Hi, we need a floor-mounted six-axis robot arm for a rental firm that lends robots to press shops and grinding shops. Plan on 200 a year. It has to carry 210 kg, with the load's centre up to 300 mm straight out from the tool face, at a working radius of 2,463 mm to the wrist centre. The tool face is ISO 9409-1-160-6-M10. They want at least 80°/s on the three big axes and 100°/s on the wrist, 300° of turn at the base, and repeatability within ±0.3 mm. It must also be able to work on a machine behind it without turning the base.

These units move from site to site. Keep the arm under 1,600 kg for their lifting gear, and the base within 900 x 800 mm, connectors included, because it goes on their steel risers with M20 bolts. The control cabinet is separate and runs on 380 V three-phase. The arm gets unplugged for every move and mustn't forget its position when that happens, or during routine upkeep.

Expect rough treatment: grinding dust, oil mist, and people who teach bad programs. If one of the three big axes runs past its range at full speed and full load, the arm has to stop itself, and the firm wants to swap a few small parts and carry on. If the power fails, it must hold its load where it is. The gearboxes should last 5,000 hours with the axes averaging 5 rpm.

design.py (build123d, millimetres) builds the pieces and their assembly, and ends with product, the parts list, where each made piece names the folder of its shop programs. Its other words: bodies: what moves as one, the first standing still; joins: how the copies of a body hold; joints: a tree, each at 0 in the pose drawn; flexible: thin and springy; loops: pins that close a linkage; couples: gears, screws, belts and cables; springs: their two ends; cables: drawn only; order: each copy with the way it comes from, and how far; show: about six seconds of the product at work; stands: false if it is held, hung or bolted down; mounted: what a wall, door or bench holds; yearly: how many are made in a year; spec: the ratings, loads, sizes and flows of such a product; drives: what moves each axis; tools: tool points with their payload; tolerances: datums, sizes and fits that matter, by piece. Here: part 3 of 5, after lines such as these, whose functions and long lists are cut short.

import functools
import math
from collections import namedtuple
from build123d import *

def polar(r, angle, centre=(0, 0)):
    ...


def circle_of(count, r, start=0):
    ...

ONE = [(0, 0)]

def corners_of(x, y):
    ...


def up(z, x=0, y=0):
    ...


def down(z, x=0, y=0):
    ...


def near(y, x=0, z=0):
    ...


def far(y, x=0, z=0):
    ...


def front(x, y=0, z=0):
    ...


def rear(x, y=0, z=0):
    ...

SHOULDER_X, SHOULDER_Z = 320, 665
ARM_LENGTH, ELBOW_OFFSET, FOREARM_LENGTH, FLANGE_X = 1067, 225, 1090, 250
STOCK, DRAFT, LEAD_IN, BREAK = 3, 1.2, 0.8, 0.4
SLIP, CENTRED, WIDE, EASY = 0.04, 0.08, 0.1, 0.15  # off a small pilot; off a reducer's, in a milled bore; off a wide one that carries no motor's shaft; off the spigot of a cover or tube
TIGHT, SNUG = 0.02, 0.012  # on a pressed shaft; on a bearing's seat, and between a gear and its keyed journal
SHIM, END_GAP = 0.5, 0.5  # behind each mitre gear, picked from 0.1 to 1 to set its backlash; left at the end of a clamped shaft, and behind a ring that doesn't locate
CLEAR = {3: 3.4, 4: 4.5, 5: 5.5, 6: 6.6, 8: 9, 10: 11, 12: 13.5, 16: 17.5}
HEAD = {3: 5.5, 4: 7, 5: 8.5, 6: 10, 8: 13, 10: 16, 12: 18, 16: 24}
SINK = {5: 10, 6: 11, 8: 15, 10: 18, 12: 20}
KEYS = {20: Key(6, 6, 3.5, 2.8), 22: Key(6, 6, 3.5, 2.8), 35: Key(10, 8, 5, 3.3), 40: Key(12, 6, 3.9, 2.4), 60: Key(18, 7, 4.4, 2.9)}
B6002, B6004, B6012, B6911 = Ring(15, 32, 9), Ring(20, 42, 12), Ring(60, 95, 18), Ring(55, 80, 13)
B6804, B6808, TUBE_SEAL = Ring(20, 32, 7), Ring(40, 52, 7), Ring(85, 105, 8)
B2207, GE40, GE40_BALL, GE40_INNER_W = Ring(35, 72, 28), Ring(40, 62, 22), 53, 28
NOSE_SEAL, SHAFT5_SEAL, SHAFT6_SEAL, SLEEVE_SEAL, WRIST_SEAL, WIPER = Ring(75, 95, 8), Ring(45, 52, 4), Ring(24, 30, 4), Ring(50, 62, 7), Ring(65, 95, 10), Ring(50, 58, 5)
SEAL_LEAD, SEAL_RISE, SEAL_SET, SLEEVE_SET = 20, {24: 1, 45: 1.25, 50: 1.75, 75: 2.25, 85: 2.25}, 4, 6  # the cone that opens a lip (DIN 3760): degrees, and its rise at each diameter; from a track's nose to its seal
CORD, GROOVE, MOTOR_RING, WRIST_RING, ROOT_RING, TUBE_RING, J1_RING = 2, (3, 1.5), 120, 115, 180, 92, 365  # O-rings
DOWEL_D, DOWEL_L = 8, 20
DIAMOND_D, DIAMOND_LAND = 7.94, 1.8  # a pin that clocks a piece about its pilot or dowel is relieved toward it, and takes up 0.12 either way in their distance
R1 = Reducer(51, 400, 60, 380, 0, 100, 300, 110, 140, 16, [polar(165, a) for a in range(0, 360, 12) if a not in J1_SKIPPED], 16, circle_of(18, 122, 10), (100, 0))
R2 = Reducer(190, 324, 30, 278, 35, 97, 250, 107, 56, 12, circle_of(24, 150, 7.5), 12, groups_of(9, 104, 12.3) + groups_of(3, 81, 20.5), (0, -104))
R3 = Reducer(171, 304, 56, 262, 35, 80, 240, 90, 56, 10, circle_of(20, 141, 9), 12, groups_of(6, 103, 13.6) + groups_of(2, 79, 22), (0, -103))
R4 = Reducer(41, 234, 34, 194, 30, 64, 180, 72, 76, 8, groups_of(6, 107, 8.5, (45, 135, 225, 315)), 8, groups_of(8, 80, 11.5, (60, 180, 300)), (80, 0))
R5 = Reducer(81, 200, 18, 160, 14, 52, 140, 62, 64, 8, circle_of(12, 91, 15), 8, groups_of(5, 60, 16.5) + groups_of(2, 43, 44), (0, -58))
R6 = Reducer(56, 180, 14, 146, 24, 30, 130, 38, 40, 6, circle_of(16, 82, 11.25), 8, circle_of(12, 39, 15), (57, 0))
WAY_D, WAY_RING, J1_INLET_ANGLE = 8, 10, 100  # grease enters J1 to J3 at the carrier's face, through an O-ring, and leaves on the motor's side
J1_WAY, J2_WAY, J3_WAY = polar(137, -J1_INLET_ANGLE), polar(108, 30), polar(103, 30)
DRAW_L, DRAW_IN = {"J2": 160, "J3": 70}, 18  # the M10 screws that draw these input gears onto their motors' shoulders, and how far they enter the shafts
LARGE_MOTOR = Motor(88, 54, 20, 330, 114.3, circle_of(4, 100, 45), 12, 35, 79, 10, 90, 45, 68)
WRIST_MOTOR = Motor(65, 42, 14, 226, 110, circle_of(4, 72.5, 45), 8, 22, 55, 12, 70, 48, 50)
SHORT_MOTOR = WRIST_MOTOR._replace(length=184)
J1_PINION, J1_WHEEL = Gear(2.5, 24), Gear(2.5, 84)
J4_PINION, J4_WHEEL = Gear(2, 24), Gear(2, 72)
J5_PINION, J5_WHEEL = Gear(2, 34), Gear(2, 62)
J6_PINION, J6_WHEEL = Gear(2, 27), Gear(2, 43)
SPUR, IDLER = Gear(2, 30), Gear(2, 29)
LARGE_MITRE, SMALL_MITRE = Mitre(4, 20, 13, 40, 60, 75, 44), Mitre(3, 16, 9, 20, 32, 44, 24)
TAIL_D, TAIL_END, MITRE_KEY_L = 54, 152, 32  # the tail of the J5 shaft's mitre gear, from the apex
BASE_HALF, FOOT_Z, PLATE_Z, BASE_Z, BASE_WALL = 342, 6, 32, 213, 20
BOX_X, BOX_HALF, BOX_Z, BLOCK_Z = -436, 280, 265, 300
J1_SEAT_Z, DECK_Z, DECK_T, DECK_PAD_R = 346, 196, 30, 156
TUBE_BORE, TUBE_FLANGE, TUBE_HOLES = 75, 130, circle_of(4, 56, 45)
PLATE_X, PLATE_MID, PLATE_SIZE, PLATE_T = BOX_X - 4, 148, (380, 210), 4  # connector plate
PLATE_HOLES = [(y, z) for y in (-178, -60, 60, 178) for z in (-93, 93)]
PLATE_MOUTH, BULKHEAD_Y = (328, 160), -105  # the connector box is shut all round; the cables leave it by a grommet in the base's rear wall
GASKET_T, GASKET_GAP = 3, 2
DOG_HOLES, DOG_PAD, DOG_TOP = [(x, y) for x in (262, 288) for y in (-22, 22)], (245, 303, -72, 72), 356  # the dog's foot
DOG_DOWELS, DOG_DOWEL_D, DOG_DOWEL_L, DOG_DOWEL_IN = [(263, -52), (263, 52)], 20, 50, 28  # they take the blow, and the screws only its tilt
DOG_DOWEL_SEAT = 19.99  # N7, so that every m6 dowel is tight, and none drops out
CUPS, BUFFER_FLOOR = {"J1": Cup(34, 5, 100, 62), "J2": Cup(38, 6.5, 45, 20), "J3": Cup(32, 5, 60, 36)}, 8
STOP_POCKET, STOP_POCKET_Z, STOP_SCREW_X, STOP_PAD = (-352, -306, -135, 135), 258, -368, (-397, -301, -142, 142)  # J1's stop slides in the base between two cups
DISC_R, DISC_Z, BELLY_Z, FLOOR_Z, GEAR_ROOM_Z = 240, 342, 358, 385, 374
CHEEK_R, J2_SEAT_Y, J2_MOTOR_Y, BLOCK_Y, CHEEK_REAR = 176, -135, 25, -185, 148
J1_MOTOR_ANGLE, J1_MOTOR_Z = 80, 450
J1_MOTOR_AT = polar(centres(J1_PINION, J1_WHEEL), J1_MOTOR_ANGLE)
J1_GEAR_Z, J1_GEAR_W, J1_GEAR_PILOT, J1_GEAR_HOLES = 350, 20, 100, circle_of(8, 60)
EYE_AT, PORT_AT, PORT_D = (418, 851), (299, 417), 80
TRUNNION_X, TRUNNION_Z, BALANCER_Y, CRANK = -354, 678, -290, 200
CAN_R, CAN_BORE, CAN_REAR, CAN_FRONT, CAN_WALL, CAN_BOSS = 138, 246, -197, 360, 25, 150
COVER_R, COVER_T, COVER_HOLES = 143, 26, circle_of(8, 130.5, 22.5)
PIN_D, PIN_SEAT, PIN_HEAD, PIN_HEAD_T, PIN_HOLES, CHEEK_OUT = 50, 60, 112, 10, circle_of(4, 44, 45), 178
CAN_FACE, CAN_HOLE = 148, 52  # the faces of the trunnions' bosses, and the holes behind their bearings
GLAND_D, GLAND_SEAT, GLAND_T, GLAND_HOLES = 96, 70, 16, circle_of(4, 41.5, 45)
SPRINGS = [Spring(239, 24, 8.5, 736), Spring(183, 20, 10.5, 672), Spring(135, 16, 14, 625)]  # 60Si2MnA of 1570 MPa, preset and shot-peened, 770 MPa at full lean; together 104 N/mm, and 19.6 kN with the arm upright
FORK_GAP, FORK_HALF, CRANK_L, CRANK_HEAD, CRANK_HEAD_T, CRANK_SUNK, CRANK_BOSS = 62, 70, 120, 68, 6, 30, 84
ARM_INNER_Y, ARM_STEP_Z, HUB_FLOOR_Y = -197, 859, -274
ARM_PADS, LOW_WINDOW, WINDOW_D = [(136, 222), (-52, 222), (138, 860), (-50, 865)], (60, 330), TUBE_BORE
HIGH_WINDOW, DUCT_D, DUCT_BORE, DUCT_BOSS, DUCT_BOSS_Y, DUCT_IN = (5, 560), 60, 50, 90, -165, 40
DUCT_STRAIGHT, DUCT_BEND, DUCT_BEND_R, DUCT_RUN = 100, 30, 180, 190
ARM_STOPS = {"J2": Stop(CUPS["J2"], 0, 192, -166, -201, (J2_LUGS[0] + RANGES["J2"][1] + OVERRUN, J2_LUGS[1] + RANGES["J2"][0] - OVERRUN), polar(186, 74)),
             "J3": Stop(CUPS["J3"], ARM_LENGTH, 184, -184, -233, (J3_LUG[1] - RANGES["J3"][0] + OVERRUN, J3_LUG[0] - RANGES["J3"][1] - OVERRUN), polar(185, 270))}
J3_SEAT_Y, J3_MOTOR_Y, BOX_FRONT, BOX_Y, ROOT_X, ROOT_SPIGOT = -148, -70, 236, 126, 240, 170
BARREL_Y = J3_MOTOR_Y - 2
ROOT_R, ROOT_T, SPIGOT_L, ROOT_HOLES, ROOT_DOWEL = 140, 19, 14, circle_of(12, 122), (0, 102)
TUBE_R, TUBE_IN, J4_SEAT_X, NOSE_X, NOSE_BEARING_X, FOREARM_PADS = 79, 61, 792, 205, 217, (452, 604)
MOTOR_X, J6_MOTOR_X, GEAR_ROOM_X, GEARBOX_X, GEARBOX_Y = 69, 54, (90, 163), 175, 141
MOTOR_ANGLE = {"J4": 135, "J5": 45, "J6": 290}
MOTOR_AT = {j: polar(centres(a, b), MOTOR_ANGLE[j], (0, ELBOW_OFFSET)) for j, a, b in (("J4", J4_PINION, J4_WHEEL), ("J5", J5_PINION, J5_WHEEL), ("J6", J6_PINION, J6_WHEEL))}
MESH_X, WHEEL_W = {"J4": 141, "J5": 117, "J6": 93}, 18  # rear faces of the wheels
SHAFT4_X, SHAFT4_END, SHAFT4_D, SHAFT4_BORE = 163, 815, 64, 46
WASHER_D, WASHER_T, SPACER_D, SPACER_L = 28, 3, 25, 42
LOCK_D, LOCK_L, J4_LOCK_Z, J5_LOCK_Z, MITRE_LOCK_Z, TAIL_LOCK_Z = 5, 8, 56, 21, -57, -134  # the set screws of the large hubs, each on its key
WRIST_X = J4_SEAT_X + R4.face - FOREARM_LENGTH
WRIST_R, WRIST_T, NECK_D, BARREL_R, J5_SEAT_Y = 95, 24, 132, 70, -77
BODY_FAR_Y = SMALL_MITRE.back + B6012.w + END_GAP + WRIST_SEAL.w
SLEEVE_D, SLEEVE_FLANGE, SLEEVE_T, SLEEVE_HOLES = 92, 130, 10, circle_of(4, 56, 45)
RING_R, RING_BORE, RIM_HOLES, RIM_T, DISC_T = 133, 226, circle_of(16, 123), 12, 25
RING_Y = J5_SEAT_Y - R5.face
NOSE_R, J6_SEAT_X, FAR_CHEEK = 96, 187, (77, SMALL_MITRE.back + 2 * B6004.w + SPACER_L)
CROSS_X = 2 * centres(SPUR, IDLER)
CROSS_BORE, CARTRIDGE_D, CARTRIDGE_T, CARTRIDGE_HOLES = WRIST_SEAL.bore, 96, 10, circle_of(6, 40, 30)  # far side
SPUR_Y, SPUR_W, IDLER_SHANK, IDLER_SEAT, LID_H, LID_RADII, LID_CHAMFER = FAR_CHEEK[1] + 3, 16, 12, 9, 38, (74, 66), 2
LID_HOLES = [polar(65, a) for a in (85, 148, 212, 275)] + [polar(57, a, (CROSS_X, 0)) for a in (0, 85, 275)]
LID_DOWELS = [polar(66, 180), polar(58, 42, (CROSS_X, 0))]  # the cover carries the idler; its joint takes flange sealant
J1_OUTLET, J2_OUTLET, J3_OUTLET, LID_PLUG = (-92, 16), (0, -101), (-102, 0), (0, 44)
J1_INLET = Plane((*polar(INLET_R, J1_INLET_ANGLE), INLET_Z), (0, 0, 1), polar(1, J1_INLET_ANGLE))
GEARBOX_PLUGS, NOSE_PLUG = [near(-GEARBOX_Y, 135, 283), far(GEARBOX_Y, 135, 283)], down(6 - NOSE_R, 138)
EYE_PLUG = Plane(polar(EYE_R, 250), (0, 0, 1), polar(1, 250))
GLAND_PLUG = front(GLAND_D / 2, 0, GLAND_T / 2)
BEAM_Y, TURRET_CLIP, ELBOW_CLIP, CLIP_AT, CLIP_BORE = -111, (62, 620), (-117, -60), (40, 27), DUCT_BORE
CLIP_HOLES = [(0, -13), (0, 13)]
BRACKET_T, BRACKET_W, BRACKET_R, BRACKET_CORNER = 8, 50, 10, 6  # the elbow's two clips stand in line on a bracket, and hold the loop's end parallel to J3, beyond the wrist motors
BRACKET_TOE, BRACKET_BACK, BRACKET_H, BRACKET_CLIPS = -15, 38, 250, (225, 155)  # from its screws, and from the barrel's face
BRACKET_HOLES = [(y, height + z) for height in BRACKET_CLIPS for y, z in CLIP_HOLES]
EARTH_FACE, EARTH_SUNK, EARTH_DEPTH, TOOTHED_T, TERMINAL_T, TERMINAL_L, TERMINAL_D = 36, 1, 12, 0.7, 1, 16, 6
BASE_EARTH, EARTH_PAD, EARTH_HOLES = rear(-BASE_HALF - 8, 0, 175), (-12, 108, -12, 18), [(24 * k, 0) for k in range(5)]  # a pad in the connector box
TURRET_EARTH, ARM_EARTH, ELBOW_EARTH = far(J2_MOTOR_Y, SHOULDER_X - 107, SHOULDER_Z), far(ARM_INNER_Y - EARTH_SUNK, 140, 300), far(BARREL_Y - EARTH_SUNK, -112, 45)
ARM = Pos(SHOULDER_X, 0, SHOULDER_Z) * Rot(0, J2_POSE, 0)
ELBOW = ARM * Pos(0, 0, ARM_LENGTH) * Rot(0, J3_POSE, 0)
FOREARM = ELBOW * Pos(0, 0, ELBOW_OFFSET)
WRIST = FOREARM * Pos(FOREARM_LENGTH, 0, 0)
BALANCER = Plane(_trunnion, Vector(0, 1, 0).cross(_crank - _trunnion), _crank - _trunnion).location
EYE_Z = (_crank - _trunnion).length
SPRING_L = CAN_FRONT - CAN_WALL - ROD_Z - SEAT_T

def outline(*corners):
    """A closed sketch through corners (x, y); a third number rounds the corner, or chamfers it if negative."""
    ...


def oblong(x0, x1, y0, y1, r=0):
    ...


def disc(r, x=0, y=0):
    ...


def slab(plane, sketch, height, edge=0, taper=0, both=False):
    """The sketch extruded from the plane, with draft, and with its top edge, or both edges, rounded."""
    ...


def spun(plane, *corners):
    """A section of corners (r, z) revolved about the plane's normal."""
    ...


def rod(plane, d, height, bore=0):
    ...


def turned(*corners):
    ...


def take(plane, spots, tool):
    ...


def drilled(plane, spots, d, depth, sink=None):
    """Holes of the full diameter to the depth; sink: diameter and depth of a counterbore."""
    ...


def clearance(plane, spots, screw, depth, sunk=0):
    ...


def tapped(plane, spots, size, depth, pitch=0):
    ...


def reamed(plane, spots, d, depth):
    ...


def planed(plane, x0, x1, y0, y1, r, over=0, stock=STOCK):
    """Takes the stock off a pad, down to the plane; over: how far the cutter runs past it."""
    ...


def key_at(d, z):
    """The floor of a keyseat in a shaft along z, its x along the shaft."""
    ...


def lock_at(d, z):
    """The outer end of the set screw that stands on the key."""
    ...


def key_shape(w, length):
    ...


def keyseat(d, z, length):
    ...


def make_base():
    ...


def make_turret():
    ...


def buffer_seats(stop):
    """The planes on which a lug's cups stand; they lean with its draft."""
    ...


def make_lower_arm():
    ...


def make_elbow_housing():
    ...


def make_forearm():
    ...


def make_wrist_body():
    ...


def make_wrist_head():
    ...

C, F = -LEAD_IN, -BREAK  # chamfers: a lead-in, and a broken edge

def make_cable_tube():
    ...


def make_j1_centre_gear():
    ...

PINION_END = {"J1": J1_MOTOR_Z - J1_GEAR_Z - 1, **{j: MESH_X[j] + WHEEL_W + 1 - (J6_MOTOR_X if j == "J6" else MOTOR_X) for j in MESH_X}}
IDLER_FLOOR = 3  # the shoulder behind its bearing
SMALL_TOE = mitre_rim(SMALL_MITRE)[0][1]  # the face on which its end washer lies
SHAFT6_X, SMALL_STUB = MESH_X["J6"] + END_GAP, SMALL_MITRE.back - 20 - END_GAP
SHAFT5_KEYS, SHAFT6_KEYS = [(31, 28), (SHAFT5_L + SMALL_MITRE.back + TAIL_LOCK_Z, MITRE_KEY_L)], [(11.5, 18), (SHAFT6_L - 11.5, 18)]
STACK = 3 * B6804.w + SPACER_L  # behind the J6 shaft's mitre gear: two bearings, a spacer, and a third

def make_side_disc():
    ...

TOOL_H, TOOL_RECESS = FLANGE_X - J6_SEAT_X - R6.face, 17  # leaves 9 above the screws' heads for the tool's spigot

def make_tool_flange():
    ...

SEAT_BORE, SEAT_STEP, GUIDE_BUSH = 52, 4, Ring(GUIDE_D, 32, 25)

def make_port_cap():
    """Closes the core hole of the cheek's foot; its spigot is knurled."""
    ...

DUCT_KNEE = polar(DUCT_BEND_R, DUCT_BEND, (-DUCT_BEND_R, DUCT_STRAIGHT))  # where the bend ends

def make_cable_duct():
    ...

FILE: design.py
def make_cable_bracket():
    inside = BRACKET_BACK - BRACKET_T
    side = outline((BRACKET_TOE, 0), (BRACKET_BACK, 0, BRACKET_R + BRACKET_T), (BRACKET_BACK, BRACKET_H), (inside, BRACKET_H), (inside, BRACKET_T, BRACKET_R), (BRACKET_TOE, BRACKET_T))
    with BuildPart() as bracket:
        extrude(Plane.XZ * side, BRACKET_W / 2, both=True)
        fillet(bracket.edges().filter_by(Axis.Z).group_by(Axis.X)[0] + bracket.edges().filter_by(Axis.X).group_by(Axis.Z)[-1], BRACKET_CORNER)
        clearance(down(0), CLIP_HOLES, 8, BRACKET_T)
        tapped(front(BRACKET_BACK), BRACKET_HOLES, 8, BRACKET_T + 3)
    return bracket.part


def stop_buffer(size):
    r, bore = size.d / 2, size.d / 2 - size.wall
    with BuildPart() as cup:
        turned((CLEAR[8] / 2, 0), (r, 0, F), (r, size.length, -2), (bore, size.length), (bore, BUFFER_FLOOR), (CLEAR[8] / 2, BUFFER_FLOOR))  # the chamfer starts the first fold
    return cup.part


def make_long_stop_buffer():
    return stop_buffer(CUPS["J1"])


def make_heavy_stop_buffer():
    return stop_buffer(CUPS["J2"])


def make_stop_buffer():
    return stop_buffer(CUPS["J3"])


DOG_END, DOG_HALF, DOG_Z, DOG_NOSE_Z = 335, 14, 303, 336  # its nose meets the stop a quarter of a degree beyond either end of J1
STOP_H, STOP_NOSE, STOP_HALF, STOP_NOSE_X, STOP_FRONT_X, STOP_REAR_X = 36, 12, 82, -312, -338, -390
TONGUE_X, TONGUE_HALF, TONGUE_H = (STOP_POCKET[0] + 0.5, STOP_POCKET[1] - 0.5), STOP_POCKET[3] - CUPS["J1"].length - 1, BLOCK_Z - STOP_POCKET_Z - 1
STOP_SEATS = [face(side * TONGUE_HALF, sum(TONGUE_X) / 2, -TONGUE_H / 2) for face, side in ((near, -1), (far, 1))]


def both_sides(side):
    return outline(*side, *[(x, -y, r) for x, y, r in side[::-1]])


def dog_plan():
    rear_x, front_x, _, half = DOG_PAD
    return both_sides([(rear_x, half, 6), (276, half, 6), (front_x, 36, 6), (front_x, DOG_HALF, 11), (DOG_END, DOG_HALF, 3)])

def make_j1_dog():
    with BuildPart() as dog:
        add(slab(up(DOG_Z), dog_plan(), DOG_TOP - DOG_Z))
        planed(up(DOG_NOSE_Z), DOG_PAD[1], DOG_END + 3, -36, 36, 8, stock=DOG_TOP - DOG_NOSE_Z)
        clearance(down(DOG_Z), DOG_HOLES, 12, DOG_TOP - DOG_Z, 13)
        reamed(down(DOG_Z), DOG_DOWELS, DOG_DOWEL_SEAT, DOG_TOP - DOG_Z + 0.5)  # right through, so that the reamer goes on into the turret
    return dog.part


def stop_plan():
    return both_sides([(STOP_REAR_X, 56, 16), (STOP_REAR_X + 15, STOP_HALF, 6), (STOP_FRONT_X, STOP_HALF, 6), (STOP_FRONT_X, TONGUE_HALF, 11), (TONGUE_X[1], TONGUE_HALF, 3)])


def make_j1_stop():
    """A plate with the nose, over a tongue that lies in the base's pocket; its screw holds it down, and lets it slide in the slot."""
    slot, slide, over = CLEAR[16] / 2, CUPS["J1"].stroke + 2, 10
    with BuildPart() as stop:
        add(slab(up(-TONGUE_H), stop_plan(), TONGUE_H + STOP_H))
        planed(down(0), STOP_REAR_X - over, TONGUE_X[0], -STOP_HALF - over, STOP_HALF + over, 8, stock=TONGUE_H)
        for y0, y1 in ((-STOP_HALF - over, -TONGUE_HALF), (TONGUE_HALF, STOP_HALF + over)):
            planed(down(0), TONGUE_X[0] - 2 * over, TONGUE_X[1] + over, y0, y1, 8, stock=TONGUE_H)
        for y0, y1 in ((-STOP_HALF, -STOP_NOSE), (STOP_NOSE, STOP_HALF)):
            planed(up(0), STOP_FRONT_X, TONGUE_X[1] + over, y0, y1, 8, stock=STOP_H)
        planed(up(0), STOP_NOSE_X, TONGUE_X[1] + 2 * over, -STOP_NOSE - over, STOP_NOSE + over, 8, stock=STOP_H)
        planed(down(STOP_H + 1, STOP_SCREW_X), -slot, slot, -slide - slot, slide + slot, 8, stock=STOP_H + 1)
        for seat in STOP_SEATS:
            tapped(seat, ONE, 8, 15)
    return stop.part


# The connector plate and what it carries
SOCKETS_AT, SOCKET_WINDOW, SOCKET_HOLES, EARTH_AT = [(-120, 0), (-50, 0)], (36, 113), corners_of(16, 65), (-8, 55)  # size 24B bulkhead housings
BOARD_AT, BOARD_SIZE, BOARD_HOLES, BOARD_T, STANDOFF = (90, 0), (120, 90), corners_of(55, 40), 1.6, 12
BOARD_OUTLET, CELLS_AT, CELL_PEGS, PEG_D = (-46, 22), [(-8, 16), (-8, -16)], [(2.75, 6), (49.25, -6)], 2.6  # AA holders, from their plus pin
HATCH_SIZE, HATCH_WINDOW, HATCH_HOLES = (156, 126), (124, 94), corners_of(70, 55)  # the board comes out with its hatch, and the sockets stay plugged


def moved(spots, *by):
    return [(x + dx, y + dy) for dx, dy in by for x, y in spots]


def make_connector_plate():
    with BuildPart() as plate:
        with BuildSketch():
            RectangleRounded(*PLATE_SIZE, 10)
            with Locations(*SOCKETS_AT):
                RectangleRounded(*SOCKET_WINDOW, 2, mode=Mode.SUBTRACT)
            with Locations(BOARD_AT):
                RectangleRounded(*HATCH_WINDOW, 3, mode=Mode.SUBTRACT)
            with Locations(*PLATE_HOLES, EARTH_AT):
                Circle(CLEAR[6] / 2, mode=Mode.SUBTRACT)
        extrude(amount=PLATE_T)
        chamfer(plate.faces().sort_by()[-1].outer_wire().edges(), BREAK)
        tapped(up(PLATE_T), moved(SOCKET_HOLES, *SOCKETS_AT), 4, PLATE_T + 2)
        tapped(up(PLATE_T), moved(HATCH_HOLES, BOARD_AT), 5, PLATE_T + 2)
    return plate.part


def make_battery_hatch():
    with BuildPart() as hatch:
        with BuildSketch():
            RectangleRounded(*HATCH_SIZE, 8)
            with Locations(*HATCH_HOLES):
                Circle(CLEAR[5] / 2, mode=Mode.SUBTRACT)
        extrude(amount=PLATE_T)
        drilled(up(PLATE_T), BOARD_HOLES, 4.2, PLATE_T + 1)
    return hatch.part


def gasket(size, window, corner, holes, screw):
    with BuildPart() as frame:
        with BuildSketch():
            RectangleRounded(*size, 10)
            RectangleRounded(*window, corner, mode=Mode.SUBTRACT)
            with Locations(*holes):
                Circle(CLEAR[screw] / 2, mode=Mode.SUBTRACT)
        extrude(amount=GASKET_T)
    return frame.part


def make_plate_gasket():
    return gasket(PLATE_SIZE, PLATE_MOUTH, 20, PLATE_HOLES, 6)


def make_hatch_gasket():
    return gasket(HATCH_SIZE, HATCH_WINDOW, 3, HATCH_HOLES, 5)


def make_battery_board():
    with BuildPart() as board:
        with BuildSketch():
            Rectangle(*BOARD_SIZE)
            with Locations(*BOARD_HOLES):
                Circle(1.6, mode=Mode.SUBTRACT)
            with Locations(*moved(CELL_PEGS, *CELLS_AT)):
                Circle(PEG_D / 2, mode=Mode.SUBTRACT)
        extrude(amount=BOARD_T)
    return board.part


def spring_length(k):
    return SPRING_L - k * SEAT_STEP


def coil(k):
    with BuildPart() as spring:
        add(rod(Plane.XY, SPRINGS[k].outer, spring_length(k), SPRINGS[k].outer - 2 * SPRINGS[k].wire))
    return spring.part


def make_outer_spring():
    return coil(0)


def make_middle_spring():
    return coil(1)


def make_inner_spring():
    return coil(2)


# ======== Bought parts ========
@functools.cache
def cap_screw(size, length):
    r, head = size / 2, HEAD[size] / 2
    screw = spun(Plane.XY, (0, -length), (r, -length, -min(0.6, 0.12 * size)), (r, 0), (head, 0), (head, size, -0.09 * size), (0, size))
    return screw - slab(up(0.45 * size), Face(Wire.make_polygon(circle_of(6, 0.48 * size))), size)


def hexagon(across, height, bore):
    return slab(Plane.XY, Face(Wire.make_polygon(circle_of(6, across / math.sqrt(3)))) - disc(bore / 2), height)


def grease_plug():
    return rod(down(0), 10, 7) - slab(down(1), Face(Wire.make_polygon(circle_of(6, 2.9))), 5)


def inner_ring(ring):
    bore, outside = ring.bore / 2, (ring.bore + 0.32 * (ring.d - ring.bore)) / 2
    return spun(Plane.XY, (bore, 0, F), (outside, 0), (outside, ring.w), (bore, ring.w, F))


def outer_ring(ring):
    inside, shield = (ring.bore + 0.32 * (ring.d - ring.bore)) / 2 + 0.05, (ring.d - 0.3 * (ring.d - ring.bore)) / 2
    return spun(Plane.XY, (inside, 0.3), (shield, 0.3), (shield, 0), (ring.d / 2, 0, F), (ring.d / 2, ring.w, F), (shield, ring.w), (shield, ring.w - 0.3), (inside, ring.w - 0.3))


def ball_ring(ring):
    """The inner ring of a spherical plain bearing."""
    return Pos(0, 0, ring.w / 2) * (Solid.make_sphere(GE40_BALL / 2) & rod(up(-GE40_INNER_W / 2), ring.d, GE40_INNER_W, ring.bore))


def socket_ring(ring):
    return spun(Plane.XY, (0, 0), (ring.d / 2, 0, F), (ring.d / 2, ring.w, F), (0, ring.w)) - Pos(0, 0, ring.w / 2) * Solid.make_sphere(GE40_BALL / 2 + 0.05)


def circlip(clip):
    """As it lies in its groove, with an eye at either end."""
    r = clip.groove / 2
    eyes = [(r - clip.lug / 2 - 1.5, side * 0.9 * clip.lug) for side in (-1, 1)]
    ring = disc(r) - (disc(r - 0.75 * clip.beam, 0.25 * clip.beam) - [disc(clip.lug / 2, *eye) for eye in eyes]) - oblong(0, r + 1, -clip.lug / 3, clip.lug / 3)
    return slab(Plane.XY, (ring - [disc(0.2 * clip.lug, *eye) for eye in eyes]).face(), clip.t)


def shaft_circlip(clip):
    r = clip.groove / 2
    eyes = [polar(r + clip.lug / 2, angle) for angle in (-10, 10)]
    ring = disc(r + 0.75 * clip.beam, -0.25 * clip.beam) + [disc(clip.lug / 2, *eye) for eye in eyes] - disc(r) - oblong(0, r + clip.lug, -clip.lug / 3, clip.lug / 3)
    return slab(Plane.XY, (ring - [disc(0.2 * clip.lug, *eye) for eye in eyes]).face(), clip.t)


def spiral_circlip(clip):
    r = clip.groove / 2
    return slab(Plane.XY, (disc(r) - disc(r - clip.beam) - oblong(0, r + 1, -clip.beam, clip.beam)).face(), clip.t)


def toothed_washer():
    return rod(Plane.XY, 11, TOOTHED_T, 6.4)


def ring_terminal():
    """Its lead leaves along x."""
    tongue = slab(Plane.XY, (disc(5.5) + oblong(0, TERMINAL_L - 1, -2, 2) - disc(3.25)).face(), TERMINAL_T)
    return tongue.fuse(rod(rear(TERMINAL_L, 0, TERMINAL_D / 2 + 0.1), TERMINAL_D, 6))


def dog_dowel():
    r = (DOG_DOWEL_D + TIGHT) / 2  # m6
    return spun(Plane.XY, (0, 0), (r, 0, -1), (r, DOG_DOWEL_L, -1), (0, DOG_DOWEL_L))


def diamond_pin():
    """Its shank is round; its head has flanks at 60 degrees, and bears on two lands, which lie on y."""
    r, land, half = DIAMOND_D / 2, DIAMOND_LAND / 2, DOWEL_L / 2
    across = land + math.sqrt(r ** 2 - land ** 2) * math.tan(math.radians(30))
    along = across / math.tan(math.radians(30))
    head = spun(up(half), (0, 0), (r, 0), (r, half, C), (0, half)) & slab(up(half), outline((across, 0), (0, along), (-across, 0), (0, -along)), half)
    return rod(Plane.XY, DOWEL_D, half) + head


def lip_seal(ring):
    """Its lip, at z = 0, faces what it keeps back."""
    a, b, t, s = ring.bore / 2, ring.d / 2, min(2, (ring.d - ring.bore) / 8), min(1, ring.w / 5)
    return spun(Plane.XY, (b - t, 0), (b, 0), (b, ring.w, F), (a + t / 2, ring.w), (a + t / 2, 4 * s), (a, 2.5 * s), (a, 1.5 * s), (a + 1.5 * t, 1.5 * s), (a + 1.5 * t, ring.w - 2 * s), (b - t, ring.w - 2 * s))


SHIM_D = {20: 26, 40: 50, 55: 68}  # DIN 988


def shim(mitre, bore=0):
    bore = bore or mitre.bore
    return rod(up(-mitre.back), SHIM_D[bore], SHIM, bore + 0.1)


def parallel_key(d, length):
    return slab(Plane.XY, key_shape(KEYS[d].w, length), KEYS[d].h)


def threaded(plane, spots, size, depth):
    take(plane, spots, rod(down(1), size, depth + 1))


def case_of(r, blind=0, sunk=0):
    """The toothed case of a reducer, with the groove of its main bearings."""
    bore, middle, body = r.out / 2 + 0.1, (r.front - r.back) / 2, (r.body - CENTRED) / 2
    behind = [(body, -r.back, C), (body, 0), (r.d / 2, 0, F)] if r.back else [((r.d - WIDE) / 2, 0, C)]
    with BuildPart() as case:
        turned((bore, -r.back), *behind, (behind[-1][0], r.flange, C), (body, r.flange), (body, r.front, C), (bore, r.front), (bore, middle + 12.1), (bore + 5, middle + 12.1), (bore + 5, middle - 12.1), (bore, middle - 12.1))
        if blind:
            threaded(down(0), r.case_holes, r.case_screw, blind)
        else:
            clearance(up(r.flange), r.case_holes, r.case_screw, r.flange, sunk)
    return case.part


def carrier_of(r, rear_z, floor, through=0, more=(), bearings=True, inlet=None):
    """The output carrier, with the room of the input gear."""
    out, middle, bore = (r.out - CENTRED) / 2, (r.front - r.back) / 2, r.bore / 2 + 0.1
    room = [(through / 2, floor + 0.1), (bore, floor + 0.1), (bore, floor - 3.9), (bore + 3, floor - 3.9), (bore + 3, floor - 10.1), (bore, floor - 10.1)] if bearings else [(0, floor + 3), (bore, floor + 3)]
    with BuildPart() as carrier:
        turned((bore, rear_z, 0 if bearings else C), (out, rear_z), (out, middle - 12), (out + 4.9, middle - 12), (out + 4.9, middle + 12), (out, middle + 12), (out, r.face, C), (through / 2, r.face), *room)
        threaded(up(r.face), r.out_holes, r.out_screw, 2 * r.out_screw + 3)
        take(up(r.face), [r.dowel], rod(down(1), DOWEL_D, DOWEL_L / 2 + 1))
        for spots, size in more:
            threaded(up(r.face), spots, size, 2 * size + 3)
        if inlet:
            drilled(up(r.face), [inlet], WAY_D, r.face - rear_z + 1, (WAY_RING + 2 * CORD + 0.2, GROOVE[1]))
    return carrier.part


def input_of(r, floor, *rear_end):
    """rear_end: its section from the axis to the outside."""
    with BuildPart() as gear:
        turned(*rear_end, (r.bore / 2, floor - 10), (r.bore / 2 + 3, floor - 10), (r.bore / 2 + 3, floor - 4), (r.bore / 2, floor - 4), (r.bore / 2, floor), (rear_end[0][0], floor))
    return gear.part


def j1_input():
    face, pilot = J1_SEAT_Z - J1_GEAR_Z, (J1_GEAR_PILOT - SLIP) / 2
    with BuildPart() as gear:
        add(input_of(R1, 60, (46, face - 10), (pilot, face - 10, C), (pilot, face), (R1.bore / 2, face)))
        threaded(down(face), J1_GEAR_HOLES, 6, 15)
    return gear.part


def draw_seat(joint):
    """How far the head of an input gear's screw lies from its motor's flange."""
    return LARGE_MOTOR.reach - DRAW_IN + DRAW_L[joint]


def motor_input(joint, r, motor_z, floor):
    """An input gear that the motor's shaft carries: keyed, and drawn onto the shoulder by a screw through its middle. Its teeth aren't drawn"""
    start, end, seat = motor_z + LARGE_MOTOR.shoulder, motor_z + LARGE_MOTOR.reach + 2, motor_z + draw_seat(joint)
    bore, key, hole, sink = LARGE_MOTOR.shaft / 2, KEYS[LARGE_MOTOR.shaft], CLEAR[10] / 2, SINK[10] / 2
    with BuildPart() as gear:
        turned((hole, end), (bore, end), (bore, start, C), (r.bore / 2, start), (r.bore / 2, floor, C), (sink, floor), (sink, seat), (hole, seat))
        add(slab(up(start), oblong(0, bore + key.way, -key.w / 2, key.w / 2), end - start), mode=Mode.SUBTRACT)
    return gear.part


def j4_input():
    bore, key = B6012.bore / 2 + TIGHT, KEYS[B6012.bore]
    return input_of(R4, 30, (bore, -32, C), (R4.bore / 2, -32)) - slab(up(-40), oblong(0, B6012.bore / 2 + key.way, -key.w / 2, key.w / 2), 80)


J5_STUB, J6_STUB = J5_SEAT_Y + LARGE_MITRE.back, CROSS_X + SMALL_MITRE.back - J6_SEAT_X  # the shoulders of the two inputs that carry a mitre gear
J5_STUB_KEY, J6_STUB_KEY = (J5_STUB - LARGE_MITRE.back - MITRE_LOCK_Z, MITRE_KEY_L), (J6_STUB - 12, SHAFT6_KEYS[1][1])


def mitre_input(r, floor, mitre, seat, reach, key, screw=0):
    """An input shaft with a keyed stub for a mitre gear."""
    stub = (mitre.bore + SNUG / 2) / 2
    with BuildPart() as gear:
        add(input_of(r, floor, (0, seat - reach), (stub, seat - reach, C), (stub, seat), (r.bore / 2, seat)))
        keyseat(mitre.bore, *key)
        if screw:
            threaded(down(seat - reach), ONE, screw, 15)
    return gear.part


def motor_case(m):
    h, n = m.half, m.notch
    section = outline(*[(*p, 3) for sx, sy, flip in ((1, 1, 0), (-1, 1, 1), (-1, -1, 0), (1, -1, 1)) for p in [(sx * h, sy * n), (sx * n, sy * n), (sx * n, sy * h)][::1 - 2 * flip]])
    with BuildPart() as case:
        add(slab(down(0), oblong(-h, h, -h, h, 8), m.flange))
        add(slab(down(-m.flange), section, m.length - m.flange, 1.5))
        add(spun(Plane.XY, (0, 0), ((m.spigot - SLIP) / 2, 0), ((m.spigot - SLIP) / 2, 5, C), (0, 5)))
        add([rod(down(-m.length, m.socket, y), 0.3 * h, 16) for y in (-0.24 * h, 0.24 * h)])  # keyed sockets: power and brake, encoder
        bore, room, rear_z = m.shaft / 2 + 4.05, 0.6 * h, -m.length
        add(spun(Plane.XY, (0, 6), (bore, 6), (bore, -24), (room, -24), (room, rear_z + 14), (bore, rear_z + 14), (bore, rear_z - 1), (0, rear_z - 1)), mode=Mode.SUBTRACT)
        take(up(1), m.holes, rod(down(0), CLEAR[m.screw], m.flange + 1))
    return case.part


def motor_rotor(m):
    journal, core, brake, key = m.shaft / 2 + 4, 0.6 * m.half - 0.7, 0.22 * m.length + 14 - m.length, m.reach - m.shoulder - 14
    with BuildPart() as rotor:
        turned((0, -m.length - 12), (5, -m.length - 12), (5, -m.length + 1), (journal, -m.length + 1), (journal, brake + 0.1), (core, brake + 0.1), (core, -24.1), (journal, -24.1), (journal, m.shoulder),
               (m.shaft / 2 - 0.005, m.shoulder), (m.shaft / 2 - 0.005, m.reach, C), (0, m.reach))
        add(key_at(m.shaft, (m.shoulder + m.reach) / 2).location * parallel_key(m.shaft, key))
        threaded(up(m.reach), [(0, 0)], *END_THREAD[m.shaft])
    return rotor.part


END_THREAD = {35: (10, 24), 22: (6, 16)}


def motor_brake(m):
    return rod(up(14 - m.length), 1.2 * m.half, 0.22 * m.length, m.shaft + 8.4)


def motor_encoder(m):
    r = m.encoder / 2
    return spun(down(-m.length), (5.2, 0), (r, 0), (r, 0.45 * m.tail, 2), (0.68 * r, 0.45 * m.tail), (0.68 * r, m.tail, 2), (0, m.tail), (0, 13), (5.2, 13))


def set_screw(size):
    return spun(Plane.XY, (0, -LOCK_L), (size / 2, -LOCK_L, -0.6), (size / 2, 0), (0, 0)) - slab(down(0), Face(Wire.make_polygon(circle_of(6, 0.29 * size))), 0.39 * size)


def o_ring(bore):
    return Solid.make_torus((bore + CORD) / 2, CORD / 2)


LANES = {  # each motor's power and signal cable: diameter, and place in the bundle
    **{j: ((14, polar(8.8, a)), (6, polar(19.5, a - 22))) for j, a in (("J1", 90), ("J2", 210), ("J3", 330))},
    **{j: ((9, polar(14.5, a + 60)), (6, polar(19.5, a + 22))) for j, a in (("J4", 90), ("J5", 210), ("J6", 330))}}
EARTH_D, EARTH_LANES, CONDUIT_D = 5, circle_of(3, 19.5, 90), 54  # to the turret, the lower arm and the elbow


def with_lanes(*corners):
    with BuildPart() as plug:
        add(spun(Plane.XY, *corners))
        add([rod(up(-14, *at), d, 34) for pair in (*LANES.values(), [(EARTH_D, at) for at in EARTH_LANES]) for d, at in pair], mode=Mode.SUBTRACT)
    return plug.part


def grommet():
    """Squeezed by its hole, it grips the cables."""
    return with_lanes((0, -3), (TUBE_BORE / 2 + 4, -3), (TUBE_BORE / 2 + 4, 0), (TUBE_BORE / 2 + 0.75, 0), (TUBE_BORE / 2 + 0.75, 18, -2), (0, 18))


def cable_insert():
    """Fills a clip or the duct's end, which squeezes it onto each cable."""
    return with_lanes((0, -10), (CLIP_BORE / 2 + 0.4, -10, -1), (CLIP_BORE / 2 + 0.4, 10, -1), (0, 10))


def cable_clip():
    beside, above = CLIP_AT
    with BuildPart() as clip:
        add([slab(Plane.XY, oblong(-10, 10, -23, 23, 4), 3), slab(Plane.XY, oblong(0, beside, -10, 10), 3), rod(near(10, beside, above), 2 * above - 1, 20)])
        add([rod(near(11, beside, above), CLIP_BORE, 22), *[rod(up(-1, *at), CLEAR[8], 5) for at in CLIP_HOLES]], mode=Mode.SUBTRACT)
    return clip.part


def bulkhead_socket():
    w, h = SOCKET_WINDOW
    with BuildPart() as socket:
        add(slab(Plane.XY, oblong(-21.5, 21.5, -70, 70, 4), 4))
        add(slab(up(-14), oblong(1 - w / 2, w / 2 - 1, 1 - h / 2, h / 2 - 1, 2), 42))
        add(slab(up(12), oblong(4 - w / 2, w / 2 - 4, 4 - h / 2, h / 2 - 4, 2), 20), mode=Mode.SUBTRACT)
        take(up(5), SOCKET_HOLES, rod(down(0), CLEAR[4], 6))
    return socket.part


# ======== Where the pieces sit ========
def on(frame, plane, turn=0):
    return frame * plane.location * Rot(0, 0, turn)


def pin_at(frame, spot, z, pilot=(0, 0)):
    """The place of a diamond pin in the face at z: its lands stand across the line from the pilot."""
    return frame * Pos(*spot, z - DOWEL_L / 2) * Rot(0, 0, math.degrees(math.atan2(spot[1] - pilot[1], spot[0] - pilot[0])))


def meshed(angle, toward, a, b):
    """The turn of gear b, which lies in the direction toward from gear a, when a is turned by angle."""
    return toward + 180 + 180 / b.z + (toward - angle) * a.z / b.z


FLOOR = Location()
J1_AT, J2_AT, J3_AT = on(FLOOR, down(J1_SEAT_Z)), on(FLOOR, near(J2_SEAT_Y, SHOULDER_X, SHOULDER_Z)), on(ELBOW, near(J3_SEAT_Y))
J2_OUT, J3_OUT = on(ARM, near(J2_SEAT_Y)), on(ARM, near(J3_SEAT_Y, 0, ARM_LENGTH))
J4_AT, J5_AT, J6_AT = on(FOREARM, front(J4_SEAT_X)), on(WRIST, near(J5_SEAT_Y)), on(WRIST, front(J6_SEAT_X))
MOTOR = {"J1": on(FLOOR, down(J1_MOTOR_Z, *J1_MOTOR_AT), 90), "J2": on(FLOOR, near(J2_MOTOR_Y, SHOULDER_X, SHOULDER_Z), 180), "J3": on(ELBOW, near(J3_MOTOR_Y), 180),
         **{j: on(ELBOW, front(J6_MOTOR_X if j == "J6" else MOTOR_X, *MOTOR_AT[j])) for j in MOTOR_AT}}
ROTOR = {"J1": on(FLOOR, down(J1_MOTOR_Z, *J1_MOTOR_AT), -meshed(0, J1_MOTOR_ANGLE, J1_WHEEL, J1_PINION)), "J2": MOTOR["J2"], "J3": MOTOR["J3"],
         **{j: MOTOR[j] * Rot(0, 0, meshed(0, MOTOR_ANGLE[j], a, b)) for j, a, b in (("J4", J4_WHEEL, J4_PINION), ("J5", J5_WHEEL, J5_PINION), ("J6", J6_WHEEL, J6_PINION))}}
SHAFT4, SHAFT5, SHAFT6 = (on(FOREARM, front(x)) for x in (SHAFT4_X, MESH_X["J5"], SHAFT6_X))
WHEEL4, WHEEL6, CENTRE = on(FOREARM, front(MESH_X["J4"])), on(FOREARM, front(MESH_X["J6"])), on(WRIST, front(0))
CROSS_TURN = 180 / SMALL_MITRE.z
IDLER_TURN = meshed(CROSS_TURN, 0, SPUR, IDLER)
NOSE_TURN = meshed(IDLER_TURN, 0, IDLER, SPUR)
CROSS = [on(WRIST, near(0), CROSS_TURN), on(WRIST, near(0, CROSS_X), NOSE_TURN)]
IDLER_AT = on(WRIST, near(SPUR_Y + SPUR_W, CROSS_X / 2), IDLER_TURN)
J5_MITRE, J6_MITRE = on(WRIST, far(0), 180 / LARGE_MITRE.z), on(WRIST, rear(CROSS_X), CROSS_TURN - NOSE_TURN)
J5_INPUT, J6_INPUT = J5_MITRE * down(J5_SEAT_Y).location, J6_MITRE * down(CROSS_X - J6_SEAT_X).location
TRUNNIONS = [on(FLOOR, near(BALANCER_Y - CHEEK_OUT, TRUNNION_X, TRUNNION_Z)), on(FLOOR, far(BALANCER_Y + CHEEK_OUT, TRUNNION_X, TRUNNION_Z))]
EYE = BALANCER * Plane((0, 0, EYE_Z), (0, 0, 1), (0, 1, 0)).location
CRANK_AT = on(ARM, near(BALANCER_Y - FORK_HALF, -CRANK))
PLATE = on(FLOOR, rear(PLATE_X - GASKET_GAP, 0, PLATE_MID))
HATCH = PLATE * Pos(*BOARD_AT, PLATE_T + GASKET_GAP)
BOARD = on(HATCH, down(PLATE_T - STANDOFF))
SPUR_END = -SPUR_Y - SPUR_W
LID, DUCT = on(WRIST, far(FAR_CHEEK[1])), on(ARM, far(DUCT_BOSS_Y - DUCT_IN, *HIGH_WINDOW))
BUFFERS = {"J1": [on(Pos(0, 0, BLOCK_Z), seat) for seat in STOP_SEATS], **{j: [on(ARM, seat) for seat in buffer_seats(stop)] for j, stop in ARM_STOPS.items()}}
LOCKS = [on(frame, lock_at(d, z)) for frame, d, z in ((WHEEL4, B6012.bore, J4_LOCK_Z), (SHAFT5, B6808.bore, J5_LOCK_Z), (CENTRE, LARGE_MITRE.bore, TAIL_LOCK_Z), (J5_MITRE, LARGE_MITRE.bore, MITRE_LOCK_Z))]
SHAFT_ENDS = [on(WHEEL6, down(0)), CENTRE * Pos(0, 0, SMALL_TOE), J6_MITRE * Pos(0, 0, SMALL_TOE)]  # the washers that clamp the J6 wheel and the small mitre gears
PLUGS = {"J1 inlet": ("base", on(FLOOR, J1_INLET)), "J1 outlet": ("turret", on(FLOOR, up(FLOOR_Z, *J1_OUTLET))),
         "J2 inlet": ("lower arm", on(ARM, near(HUB_FLOOR_Y)) * Pos(*J2_WAY)), "J2 outlet": ("turret", on(FLOOR, far(J2_MOTOR_Y, SHOULDER_X, SHOULDER_Z)) * Pos(*J2_OUTLET)),
         "J3 inlet": ("lower arm", on(ARM, near(HUB_FLOOR_Y, 0, ARM_LENGTH)) * Pos(*J3_WAY)), "J3 outlet": ("forearm", on(ELBOW, far(BARREL_Y)) * Pos(*J3_OUTLET)),
         "gearbox inlet": ("forearm", on(ELBOW, GEARBOX_PLUGS[0])), "gearbox outlet": ("forearm", on(ELBOW, GEARBOX_PLUGS[1])),
         "wrist": ("wrist", on(WRIST, down(-BARREL_R + 1))), "cover": ("head", LID * Pos(*LID_PLUG, LID_H)), "nose": ("head", on(WRIST, NOSE_PLUG.offset(-1))),
         "eye": ("rod", on(EYE, EYE_PLUG.offset(-1))), "gland": ("balancer", on(BALANCER * Pos(0, 0, CAN_FRONT), GLAND_PLUG.offset(-1)))}
WAY_RINGS = [place * Pos(*at, r.face - GROOVE[1] + CORD / 2) for place, r, at in ((J1_AT, R1, J1_WAY), (J2_OUT, R2, J2_WAY), (J3_OUT, R3, J3_WAY))]
EARTHS = [  # the five in the connector box, those of turret, lower arm and elbow, and the inner end of the plate's stud; each lead leaves along x
    *[("base", on(FLOOR, BASE_EARTH) * Pos(*at) * Rot(0, 0, 90)) for at in EARTH_HOLES], ("turret", on(FLOOR, TURRET_EARTH, -90)), ("lower arm", on(ARM, ARM_EARTH, -90)), ("forearm", on(ELBOW, ELBOW_EARTH, 135)),
    ("base", on(PLATE, down(0, *EARTH_AT)))]
DIAMONDS = [*(pin_at(place, r.dowel, r.face) for place, r in ((J1_AT, R1), (J2_OUT, R2), (J3_OUT, R3), (J4_AT, R4), (J5_AT, R5), (J6_AT, R6))),
            pin_at(on(FOREARM, front(0)), ROOT_DOWEL, ROOT_X), pin_at(LID, LID_DOWELS[1], 0, LID_DOWELS[0])]
BRACKET = on(ELBOW, far(BARREL_Y, *ELBOW_CLIP), 180)
CLIPS = [on(FLOOR, far(BEAM_Y, *TURRET_CLIP)), *[on(BRACKET, front(BRACKET_BACK, 0, height), 180) for height in BRACKET_CLIPS]]


# ---- The way of the cables, from the base's rear wall to the elbow
def stations(*route):
    """For each (body, frame, point, direction) a plane across the bundle, which doesn't twist from one to the next."""
    across, planes = Vector(0, 1, 0), []
    for body, frame, point, direction in route:
        origin = (frame * Pos(*point)).position
        along = ((frame * Pos(*direction)).position - frame.position).normalized()
        if planes:
            last = planes[-1][1].z_dir
            across -= (last + along) * (across.dot(along) / (1 + last.dot(along)))
        planes.append((body, Plane(origin, across, along)))
    return planes


(LOW_X, LOW_Z), (HIGH_X, HIGH_Z), BEND_R = LOW_WINDOW, HIGH_WINDOW, 80
UP_THE_ARM = (HIGH_X - LOW_X, 0, HIGH_Z - LOW_Z)
J1_RUN = [  # gripped in the base's rear wall, then free in a bow and through the cable tube, to the turret's clip
    ("base", FLOOR, (-BASE_HALF - 3, BULKHEAD_Y, PLATE_MID), (1, 0, 0)), ("base", FLOOR, (28 - BASE_HALF, BULKHEAD_Y, PLATE_MID), (1, 0, 0)), ("base", FLOOR, (-90, -180, 88), (1, 0, 0)),
    ("base", FLOOR, (0, -90, 92), (0, 1, 0)), ("base", FLOOR, (0, 0, DECK_Z - 13), (0, 0, 1)), ("turret", FLOOR, (0, 0, FLOOR_Z - 25), (0, 0, 1)), ("turret", FLOOR, (58, -22, 462), (3, -1.6, 3)),
    ("turret", CLIPS[0], (CLIP_AT[0], 15, CLIP_AT[1]), (0, -1, 0)), ("turret", CLIPS[0], (CLIP_AT[0], -15, CLIP_AT[1]), (0, -1, 0))]
J2_LOOP = [  # 1 m, which reaches over the cheek when the arm leans right forward
    ("turret", FLOOR, (-20, -10, 825), (-1, 1, 1)), ("lower arm", ARM, (-130, 110, 470), (0.9, 0.1, 0.4)), ("lower arm", ARM, (LOW_X, 15, 435), (0.3, -0.75, -0.6)),
    ("lower arm", ARM, (LOW_X, ARM_INNER_Y + 12, LOW_Z), (0, -1, 0))]
PAST_THE_KNEE = DUCT * Pos(DUCT_KNEE[0], 0, DUCT_KNEE[1]) * Rot(0, -DUCT_BEND, 0)

IN_THE_ARM = [("lower arm", ARM, (LOW_X, ARM_INNER_Y - 22, LOW_Z), (0, -1, 0)), ("lower arm", ARM, ((LOW_X + HIGH_X) / 2, ARM_INNER_Y - 32 - BEND_R, (LOW_Z + HIGH_Z) / 2), UP_THE_ARM),
              ("lower arm", ARM, (HIGH_X, ARM_INNER_Y - 22, HIGH_Z), (0, 1, 0)), ("lower arm", DUCT, (0, 0, DUCT_STRAIGHT), (0, 0, 1)),
              *[("lower arm", PAST_THE_KNEE, (0, 0, along), (0, 0, 1)) for along in (0, DUCT_RUN + 5)]]
J3_LOOP = [  # 1.1 m on the far side of all that the elbow swings; it is laid without twist at the middle of J3's range
    ("lower arm", ARM, (-280, 450, 580), (-0.45, 0.8, 0.4)), ("lower arm", ARM, (-325, 555, 770), (0, 0, 1)), ("forearm", ELBOW, (-235, 435, -160), (0.35, -0.85, 0.4)),
    ("forearm", CLIPS[1], (CLIP_AT[0], -15, CLIP_AT[1]), (0, 1, 0))]
ON_THE_ELBOW = [("forearm", CLIPS[2], (CLIP_AT[0], 15, CLIP_AT[1]), (0, 1, 0)), ("forearm", ELBOW, (-182, -10, -24), (0.15, 0, 1)), ("forearm", ELBOW, (-157, 30, 44), (0, 1, 0.5))]
TRUNK = stations(*J1_RUN, *J2_LOOP, *IN_THE_ARM, *J3_LOOP, *ON_THE_ELBOW)
AT_TURRET = len(J1_RUN) - 1  # the stations at which the two loops start and end
AT_WINDOW = AT_TURRET + len(J2_LOOP)
AT_DUCT = AT_WINDOW + len(IN_THE_ARM)
AT_ELBOW = AT_DUCT + len(J3_LOOP)
GROMMETS = [TRUNK[0][1].offset(3).location, TRUNK[AT_WINDOW][1].offset(12).location]
INSERTS = [TRUNK[k][1].offset(shift).location for k, shift in ((AT_TURRET, -15), (AT_DUCT, -15), (AT_ELBOW, 15), (AT_ELBOW + 1, -15))]

Bolts = namedtuple("Bolts", "size length body seat spots")  # socket cap screws, class 12.9, set with thread locker but at the earth points, which have toothed washers; seat: the plane under their heads
BOLTS = {
    "J1 carrier screw": Bolts(16, 65, "base", on(FLOOR, down(DECK_Z)), R1.out_holes),
    "J1 case screw": Bolts(16, 65, "turret", on(FLOOR, up(FLOOR_Z)), R1.case_holes),
    "Cable tube screw": Bolts(6, 20, "base", on(FLOOR, down(DECK_Z - 10)), TUBE_HOLES),
    "Centre gear screw": Bolts(6, 25, "J1 input", on(FLOOR, up(J1_GEAR_Z + J1_GEAR_W - 7)), J1_GEAR_HOLES),
    "J1 dog screw": Bolts(12, 55, "turret", on(FLOOR, down(DOG_Z + 13)), DOG_HOLES),
    "J1 stop screw": Bolts(16, 65, "base", on(FLOOR, up(BLOCK_Z + STOP_H + 3, STOP_SCREW_X)), ONE),
    "Plate screw": Bolts(6, 16, "base", PLATE * Pos(0, 0, PLATE_T), PLATE_HOLES),
    "Socket screw": Bolts(4, 8, "base", PLATE * Pos(0, 0, PLATE_T + 4), moved(SOCKET_HOLES, *SOCKETS_AT)),
    "Hatch screw": Bolts(5, 10, "base", HATCH * Pos(0, 0, PLATE_T), HATCH_HOLES),
    "Board screw": Bolts(3, 8, "base", BOARD * Pos(0, 0, BOARD_T), BOARD_HOLES),
    "Earth screw": Bolts(6, 20, "base", EARTHS[-1][1] * Pos(0, 0, TOOTHED_T + TERMINAL_T), ONE),
    "J2 case screw": Bolts(12, 50, "turret", J2_AT * Pos(0, 0, R2.flange), R2.case_holes),
    "J2 carrier screw": Bolts(12, 55, "lower arm", on(ARM, near(HUB_FLOOR_Y)), R2.out_holes),
    "J3 case screw": Bolts(10, 60, "forearm", J3_AT * Pos(0, 0, R3.flange - 12), R3.case_holes),
    "J3 carrier screw": Bolts(12, 60, "lower arm", on(ARM, near(HUB_FLOOR_Y, 0, ARM_LENGTH)), R3.out_holes),
    "Root screw": Bolts(12, 40, "forearm", on(FOREARM, front(ROOT_X + ROOT_T)), ROOT_HOLES),
    "J4 case screw": Bolts(8, 50, "forearm", J4_AT * Pos(0, 0, R4.flange), R4.case_holes),
    "J4 carrier screw": Bolts(8, 40, "wrist", on(WRIST, front(WRIST_X + WRIST_T)), R4.out_holes),
    "Sleeve screw": Bolts(6, 16, "wrist", on(WRIST, front(WRIST_X + SLEEVE_T - 6.5)), SLEEVE_HOLES),
    "J5 case screw": Bolts(8, 35, "wrist", J5_AT * Pos(0, 0, R5.flange), R5.case_holes),
    "J5 carrier screw": Bolts(8, 40, "head", on(WRIST, near(RING_Y - DISC_T)), R5.out_holes),
    "Rim screw": Bolts(8, 25, "head", on(WRIST, near(RING_Y - RIM_T)), RIM_HOLES),
    "Cartridge screw": Bolts(6, 16, "head", on(WRIST, far(FAR_CHEEK[1] - 6.5)), moved(CARTRIDGE_HOLES, (0, 0), (CROSS_X, 0))),
    "Gear cover screw": Bolts(6, 40, "head", LID * Pos(0, 0, LID_H - 7), LID_HOLES),
    "Idler screw": Bolts(6, 16, "head", LID * Pos(CROSS_X / 2, 0, LID_H - 6.5), ONE),
    "J6 case screw": Bolts(6, 25, "head", J6_AT * Pos(0, 0, R6.flange), R6.case_holes),
    "J6 carrier screw": Bolts(8, 25, "flange", on(WRIST, front(FLANGE_X - TOOL_RECESS)), R6.out_holes),
    "Balancer cover screw": Bolts(8, 40, "balancer", on(BALANCER, down(CAN_REAR - COVER_T)), COVER_HOLES),
    "Guide screw": Bolts(10, 30, "balancer", on(BALANCER, down(CAN_REAR - COVER_T)), ONE),
    "Gland screw": Bolts(5, 16, "balancer", on(BALANCER, up(CAN_FRONT + GLAND_T - 5.5)), GLAND_HOLES),
    "Near pin screw": Bolts(6, 16, "turret", TRUNNIONS[0] * Pos(0, 0, PIN_HEAD_T - 6.5), PIN_HOLES),
    "Far pin screw": Bolts(6, 16, "turret", TRUNNIONS[1] * Pos(0, 0, PIN_HEAD_T - 6.5), PIN_HOLES),
    "Crank pin screw": Bolts(12, 120, "lower arm", CRANK_AT * Pos(0, 0, -CRANK_SUNK), ONE),
    "Turret clip screw": Bolts(8, 14, "turret", CLIPS[0] * Pos(0, 0, 3), CLIP_HOLES),
    "Bracket screw": Bolts(8, 20, "forearm", BRACKET * Pos(0, 0, BRACKET_T), CLIP_HOLES),
    "Elbow clip screw": Bolts(8, 14, "forearm", on(BRACKET, front(BRACKET_BACK + 3)), BRACKET_HOLES),
    "J1 pinion screw": Bolts(10, 45, "J1 rotor", ROTOR["J1"] * Pos(0, 0, PINION_END["J1"] + 4), ONE),
    **{f"{j} draw screw": Bolts(10, length, f"{j} rotor", ROTOR[j] * Pos(0, 0, draw_seat(j)), ONE) for j, length in DRAW_L.items()},
    **{f"{j} pinion screw": Bolts(6, length, f"{j} rotor", ROTOR[j] * Pos(0, 0, PINION_END[j] + WASHER_T), ONE) for j, length in (("J4", 50), ("J5", 25), ("J6", 20))},
    "Cross shaft screw": Bolts(6, 16, "cross shaft", on(CROSS[0], down(SPUR_END - WASHER_T)), ONE),
    "Nose shaft screw": Bolts(6, 16, "nose shaft", on(CROSS[1], down(SPUR_END - WASHER_T)), ONE),
    **{f"{j} motor screw": Bolts(m.screw, length, body, on(MOTOR[j], down(-m.flange)), m.holes) for j, m, length, body in (
        ("J1", LARGE_MOTOR, 40, "turret"), ("J2", LARGE_MOTOR, 35, "turret"), ("J3", LARGE_MOTOR, 35, "forearm"), ("J4", WRIST_MOTOR, 25, "forearm"), ("J5", WRIST_MOTOR, 25, "forearm"), ("J6", SHORT_MOTOR, 25, "forearm"))},
}


WASHERS = [*[(f"{j} rotor", ROTOR[j] * Pos(0, 0, PINION_END[j])) for j in MESH_X], *zip(("cross shaft", "nose shaft"), [on(frame, down(SPUR_END)) for frame in CROSS]), *zip(("J6 shaft", "J6 shaft", "J6 input"), SHAFT_ENDS)]
SINGLES = {  # screws like those, each on a seat of its own: size, length, and for each copy its body and seat
    "Buffer screw": (8, 20, [("base" if j == "J1" else "lower arm", seat * Pos(0, 0, BUFFER_FLOOR)) for j, seats in BUFFERS.items() for seat in seats]),
    "J6 end screw": (6, 16, [(body, seat * Pos(0, 0, WASHER_T)) for body, seat in WASHERS[-len(SHAFT_ENDS):]]),
    "Earth point screw": (6, 12, [(body, seat * Pos(0, 0, TOOTHED_T + TERMINAL_T)) for body, seat in EARTHS[:-1]]),
}


def singles(name):
    size, length, seats = SINGLES[name]
    return [seat * cap_screw(size, length) for _, seat in seats]


def screws(name):
    bolts = BOLTS[name]
    return [bolts.seat * Pos(*spot) * cap_screw(bolts.size, bolts.length) for spot in bolts.spots]


def copies(piece, *places):
    return [place * piece for place in places]


LARGE, SMALL = [MOTOR[j] for j in ("J1", "J2", "J3")], [MOTOR[j] for j in ("J4", "J5")]
BEARINGS = {  # size, kind, and for each copy its place and the bodies of its inner and outer ring. The open ones run in their room's grease; all are drawn closed
    "6012": (B6012, "ball bearing {} 2RS", [(on(FOREARM, front(NOSE_BEARING_X)), "J4 shaft", "forearm"), (on(WRIST, far(SMALL_MITRE.back)), "head", "wrist")]),
    "6808": (B6808, "ball bearing {} open, C3", [(SHAFT4, "J5 shaft", "J4 shaft")]),
    "6911": (B6911, "ball bearing {} open", [(on(WRIST, rear(-LARGE_MITRE.back)), "J5 shaft", "wrist")]),
    "6804": (B6804, "ball bearing {} open, C3", [(place, "J6 shaft", "J5 shaft") for place in (SHAFT5, *[on(WRIST, rear(-SMALL_MITRE.back - depth)) for depth in (0, B6804.w, STACK - B6804.w)])]),
    "6004": (B6004, "ball bearing {} open", [(on(WRIST, far(y, x)), inner, "head") for x, inner in ((0, "cross shaft"), (CROSS_X, "nose shaft")) for y in (SMALL_MITRE.back, FAR_CHEEK[1] - B6004.w)]),
    "6002": (B6002, "ball bearing {} open, C3", [(IDLER_AT * Pos(0, 0, IDLER_FLOOR), "head", "idler")]),
    # The balancer hangs on three sealed bearings that align themselves as the turret's two arms yield under its 38 kN
    "GE40": (GE40, "spherical plain bearing {} UK 2RS, PTFE-lined, 166 kN", [(on(BALANCER, face), "turret", "balancer") for face in (far(-CAN_FACE), near(CAN_FACE))]),
    "2207": (B2207, "spherical roller bearing BS2-{} 2RS, with a grease groove, 85 kN", [(EYE * Pos(0, 0, -B2207.w / 2), "lower arm", "rod")]),
}
SPACERS = [*[on(WRIST, far(SMALL_MITRE.back + B6004.w, x)) for x in (0, CROSS_X)], on(WRIST, rear(-SMALL_MITRE.back - 2 * B6804.w))]
SEALS = {  # size, and for each copy its place and the piece that it is pressed into
    "Cable tube seal": (TUBE_SEAL, [(Pos(0, 0, GEAR_ROOM_Z), "Turret-1")]),
    "J4 shaft seal": (NOSE_SEAL, [(on(FOREARM, front(NOSE_X)), "Forearm-1")]),
    "J5 shaft seal": (SHAFT5_SEAL, [(SHAFT4 * Pos(0, 0, B6808.w + SEAL_SET), "J4 shaft-1")]),
    "J6 shaft seal": (SHAFT6_SEAL, [(SHAFT5 * Pos(0, 0, B6804.w + SEAL_SET), "J5 shaft-1"), (on(WRIST, rear(-SMALL_MITRE.back - STACK - SEAL_SET)), "J5 shaft-1")]),
    "Sleeve seal": (SLEEVE_SEAL, [(on(WRIST, rear(-TAIL_END - SLEEVE_SET)), "Bearing sleeve-1")]),
    "Wrist seal": (WRIST_SEAL, [(on(WRIST, far(BODY_FAR_Y - WRIST_SEAL.w)), "Wrist body-1")]),
    "Rod wiper": (WIPER, [(on(BALANCER, down(CAN_FRONT + GLAND_T)), "Rod gland-1")]),
}


def seals(name):
    ring, places = SEALS[name]
    return copies(lip_seal(ring), *[p[0] for p in places])


def rings(name, which):
    ring, _, places = BEARINGS[name]
    return copies(which(ring), *[p[0] for p in places])


def keys(frame, d, *seats):
    return [on(frame, key_at(d, z)) * parallel_key(d, length) for z, length in seats]


if __name__ == "__main__":
    assembly = Compound(children=[
        FLOOR * make_base(),  # Base-1
        FLOOR * make_turret(),  # Turret-1
        ARM * make_lower_arm(),  # Lower arm-1
        ELBOW * make_elbow_housing(),  # Elbow housing-1
        on(FOREARM, front(0)) * make_forearm(),  # Forearm-1
        WRIST * make_wrist_body(),  # Wrist body-1
        WRIST * make_wrist_head(),  # Wrist head-1
        on(WRIST, near(RING_Y)) * make_side_disc(),  # Side disc-1
        J6_AT * Pos(0, 0, R6.face) * make_tool_flange(),  # Tool flange-1
        Pos(0, 0, DECK_Z) * make_cable_tube(),  # Cable tube-1
        *seals("Cable tube seal"),  # Cable tube seal
        Pos(0, 0, J1_GEAR_Z) * make_j1_centre_gear(),  # J1 centre gear-1
        FLOOR * make_j1_dog(),  # J1 dog-1
        *copies(dog_dowel(), *[Pos(*at, DOG_TOP - DOG_DOWEL_IN) for at in DOG_DOWELS]),  # Dog dowel
        Pos(0, 0, BLOCK_Z) * make_j1_stop(),  # J1 stop-1
        rod(up(BLOCK_Z + STOP_H, STOP_SCREW_X), 30, 3, 17),  # J1 stop washer-1
        on(FLOOR, near(BLOCK_Y, *PORT_AT)) * make_port_cap(),  # Port cap-1
        *copies(make_long_stop_buffer(), *BUFFERS["J1"]),  # Long stop buffer
        *copies(make_heavy_stop_buffer(), *BUFFERS["J2"]),  # Heavy stop buffer
        *copies(make_stop_buffer(), *BUFFERS["J3"]),  # Stop buffer
        DUCT * make_cable_duct(),  # Cable duct-1
        *copies(grease_plug(), *[place for _, place in PLUGS.values()]),  # Grease plug
        PLATE * make_connector_plate(),  # Connector plate-1
        PLATE * Pos(0, 0, -GASKET_T) * make_plate_gasket(),  # Plate gasket-1
        HATCH * make_battery_hatch(),  # Battery hatch-1
        HATCH * Pos(0, 0, -GASKET_T) * make_hatch_gasket(),  # Hatch gasket-1
        PLATE * Pos(*SOCKETS_AT[0], PLATE_T) * bulkhead_socket(),  # Power socket-1
        PLATE * Pos(*SOCKETS_AT[1], PLATE_T) * bulkhead_socket(),  # Signal socket-1
        *copies(toothed_washer(), *[seat for _, seat in EARTHS], PLATE * Pos(*EARTH_AT, PLATE_T)),  # Earth washer
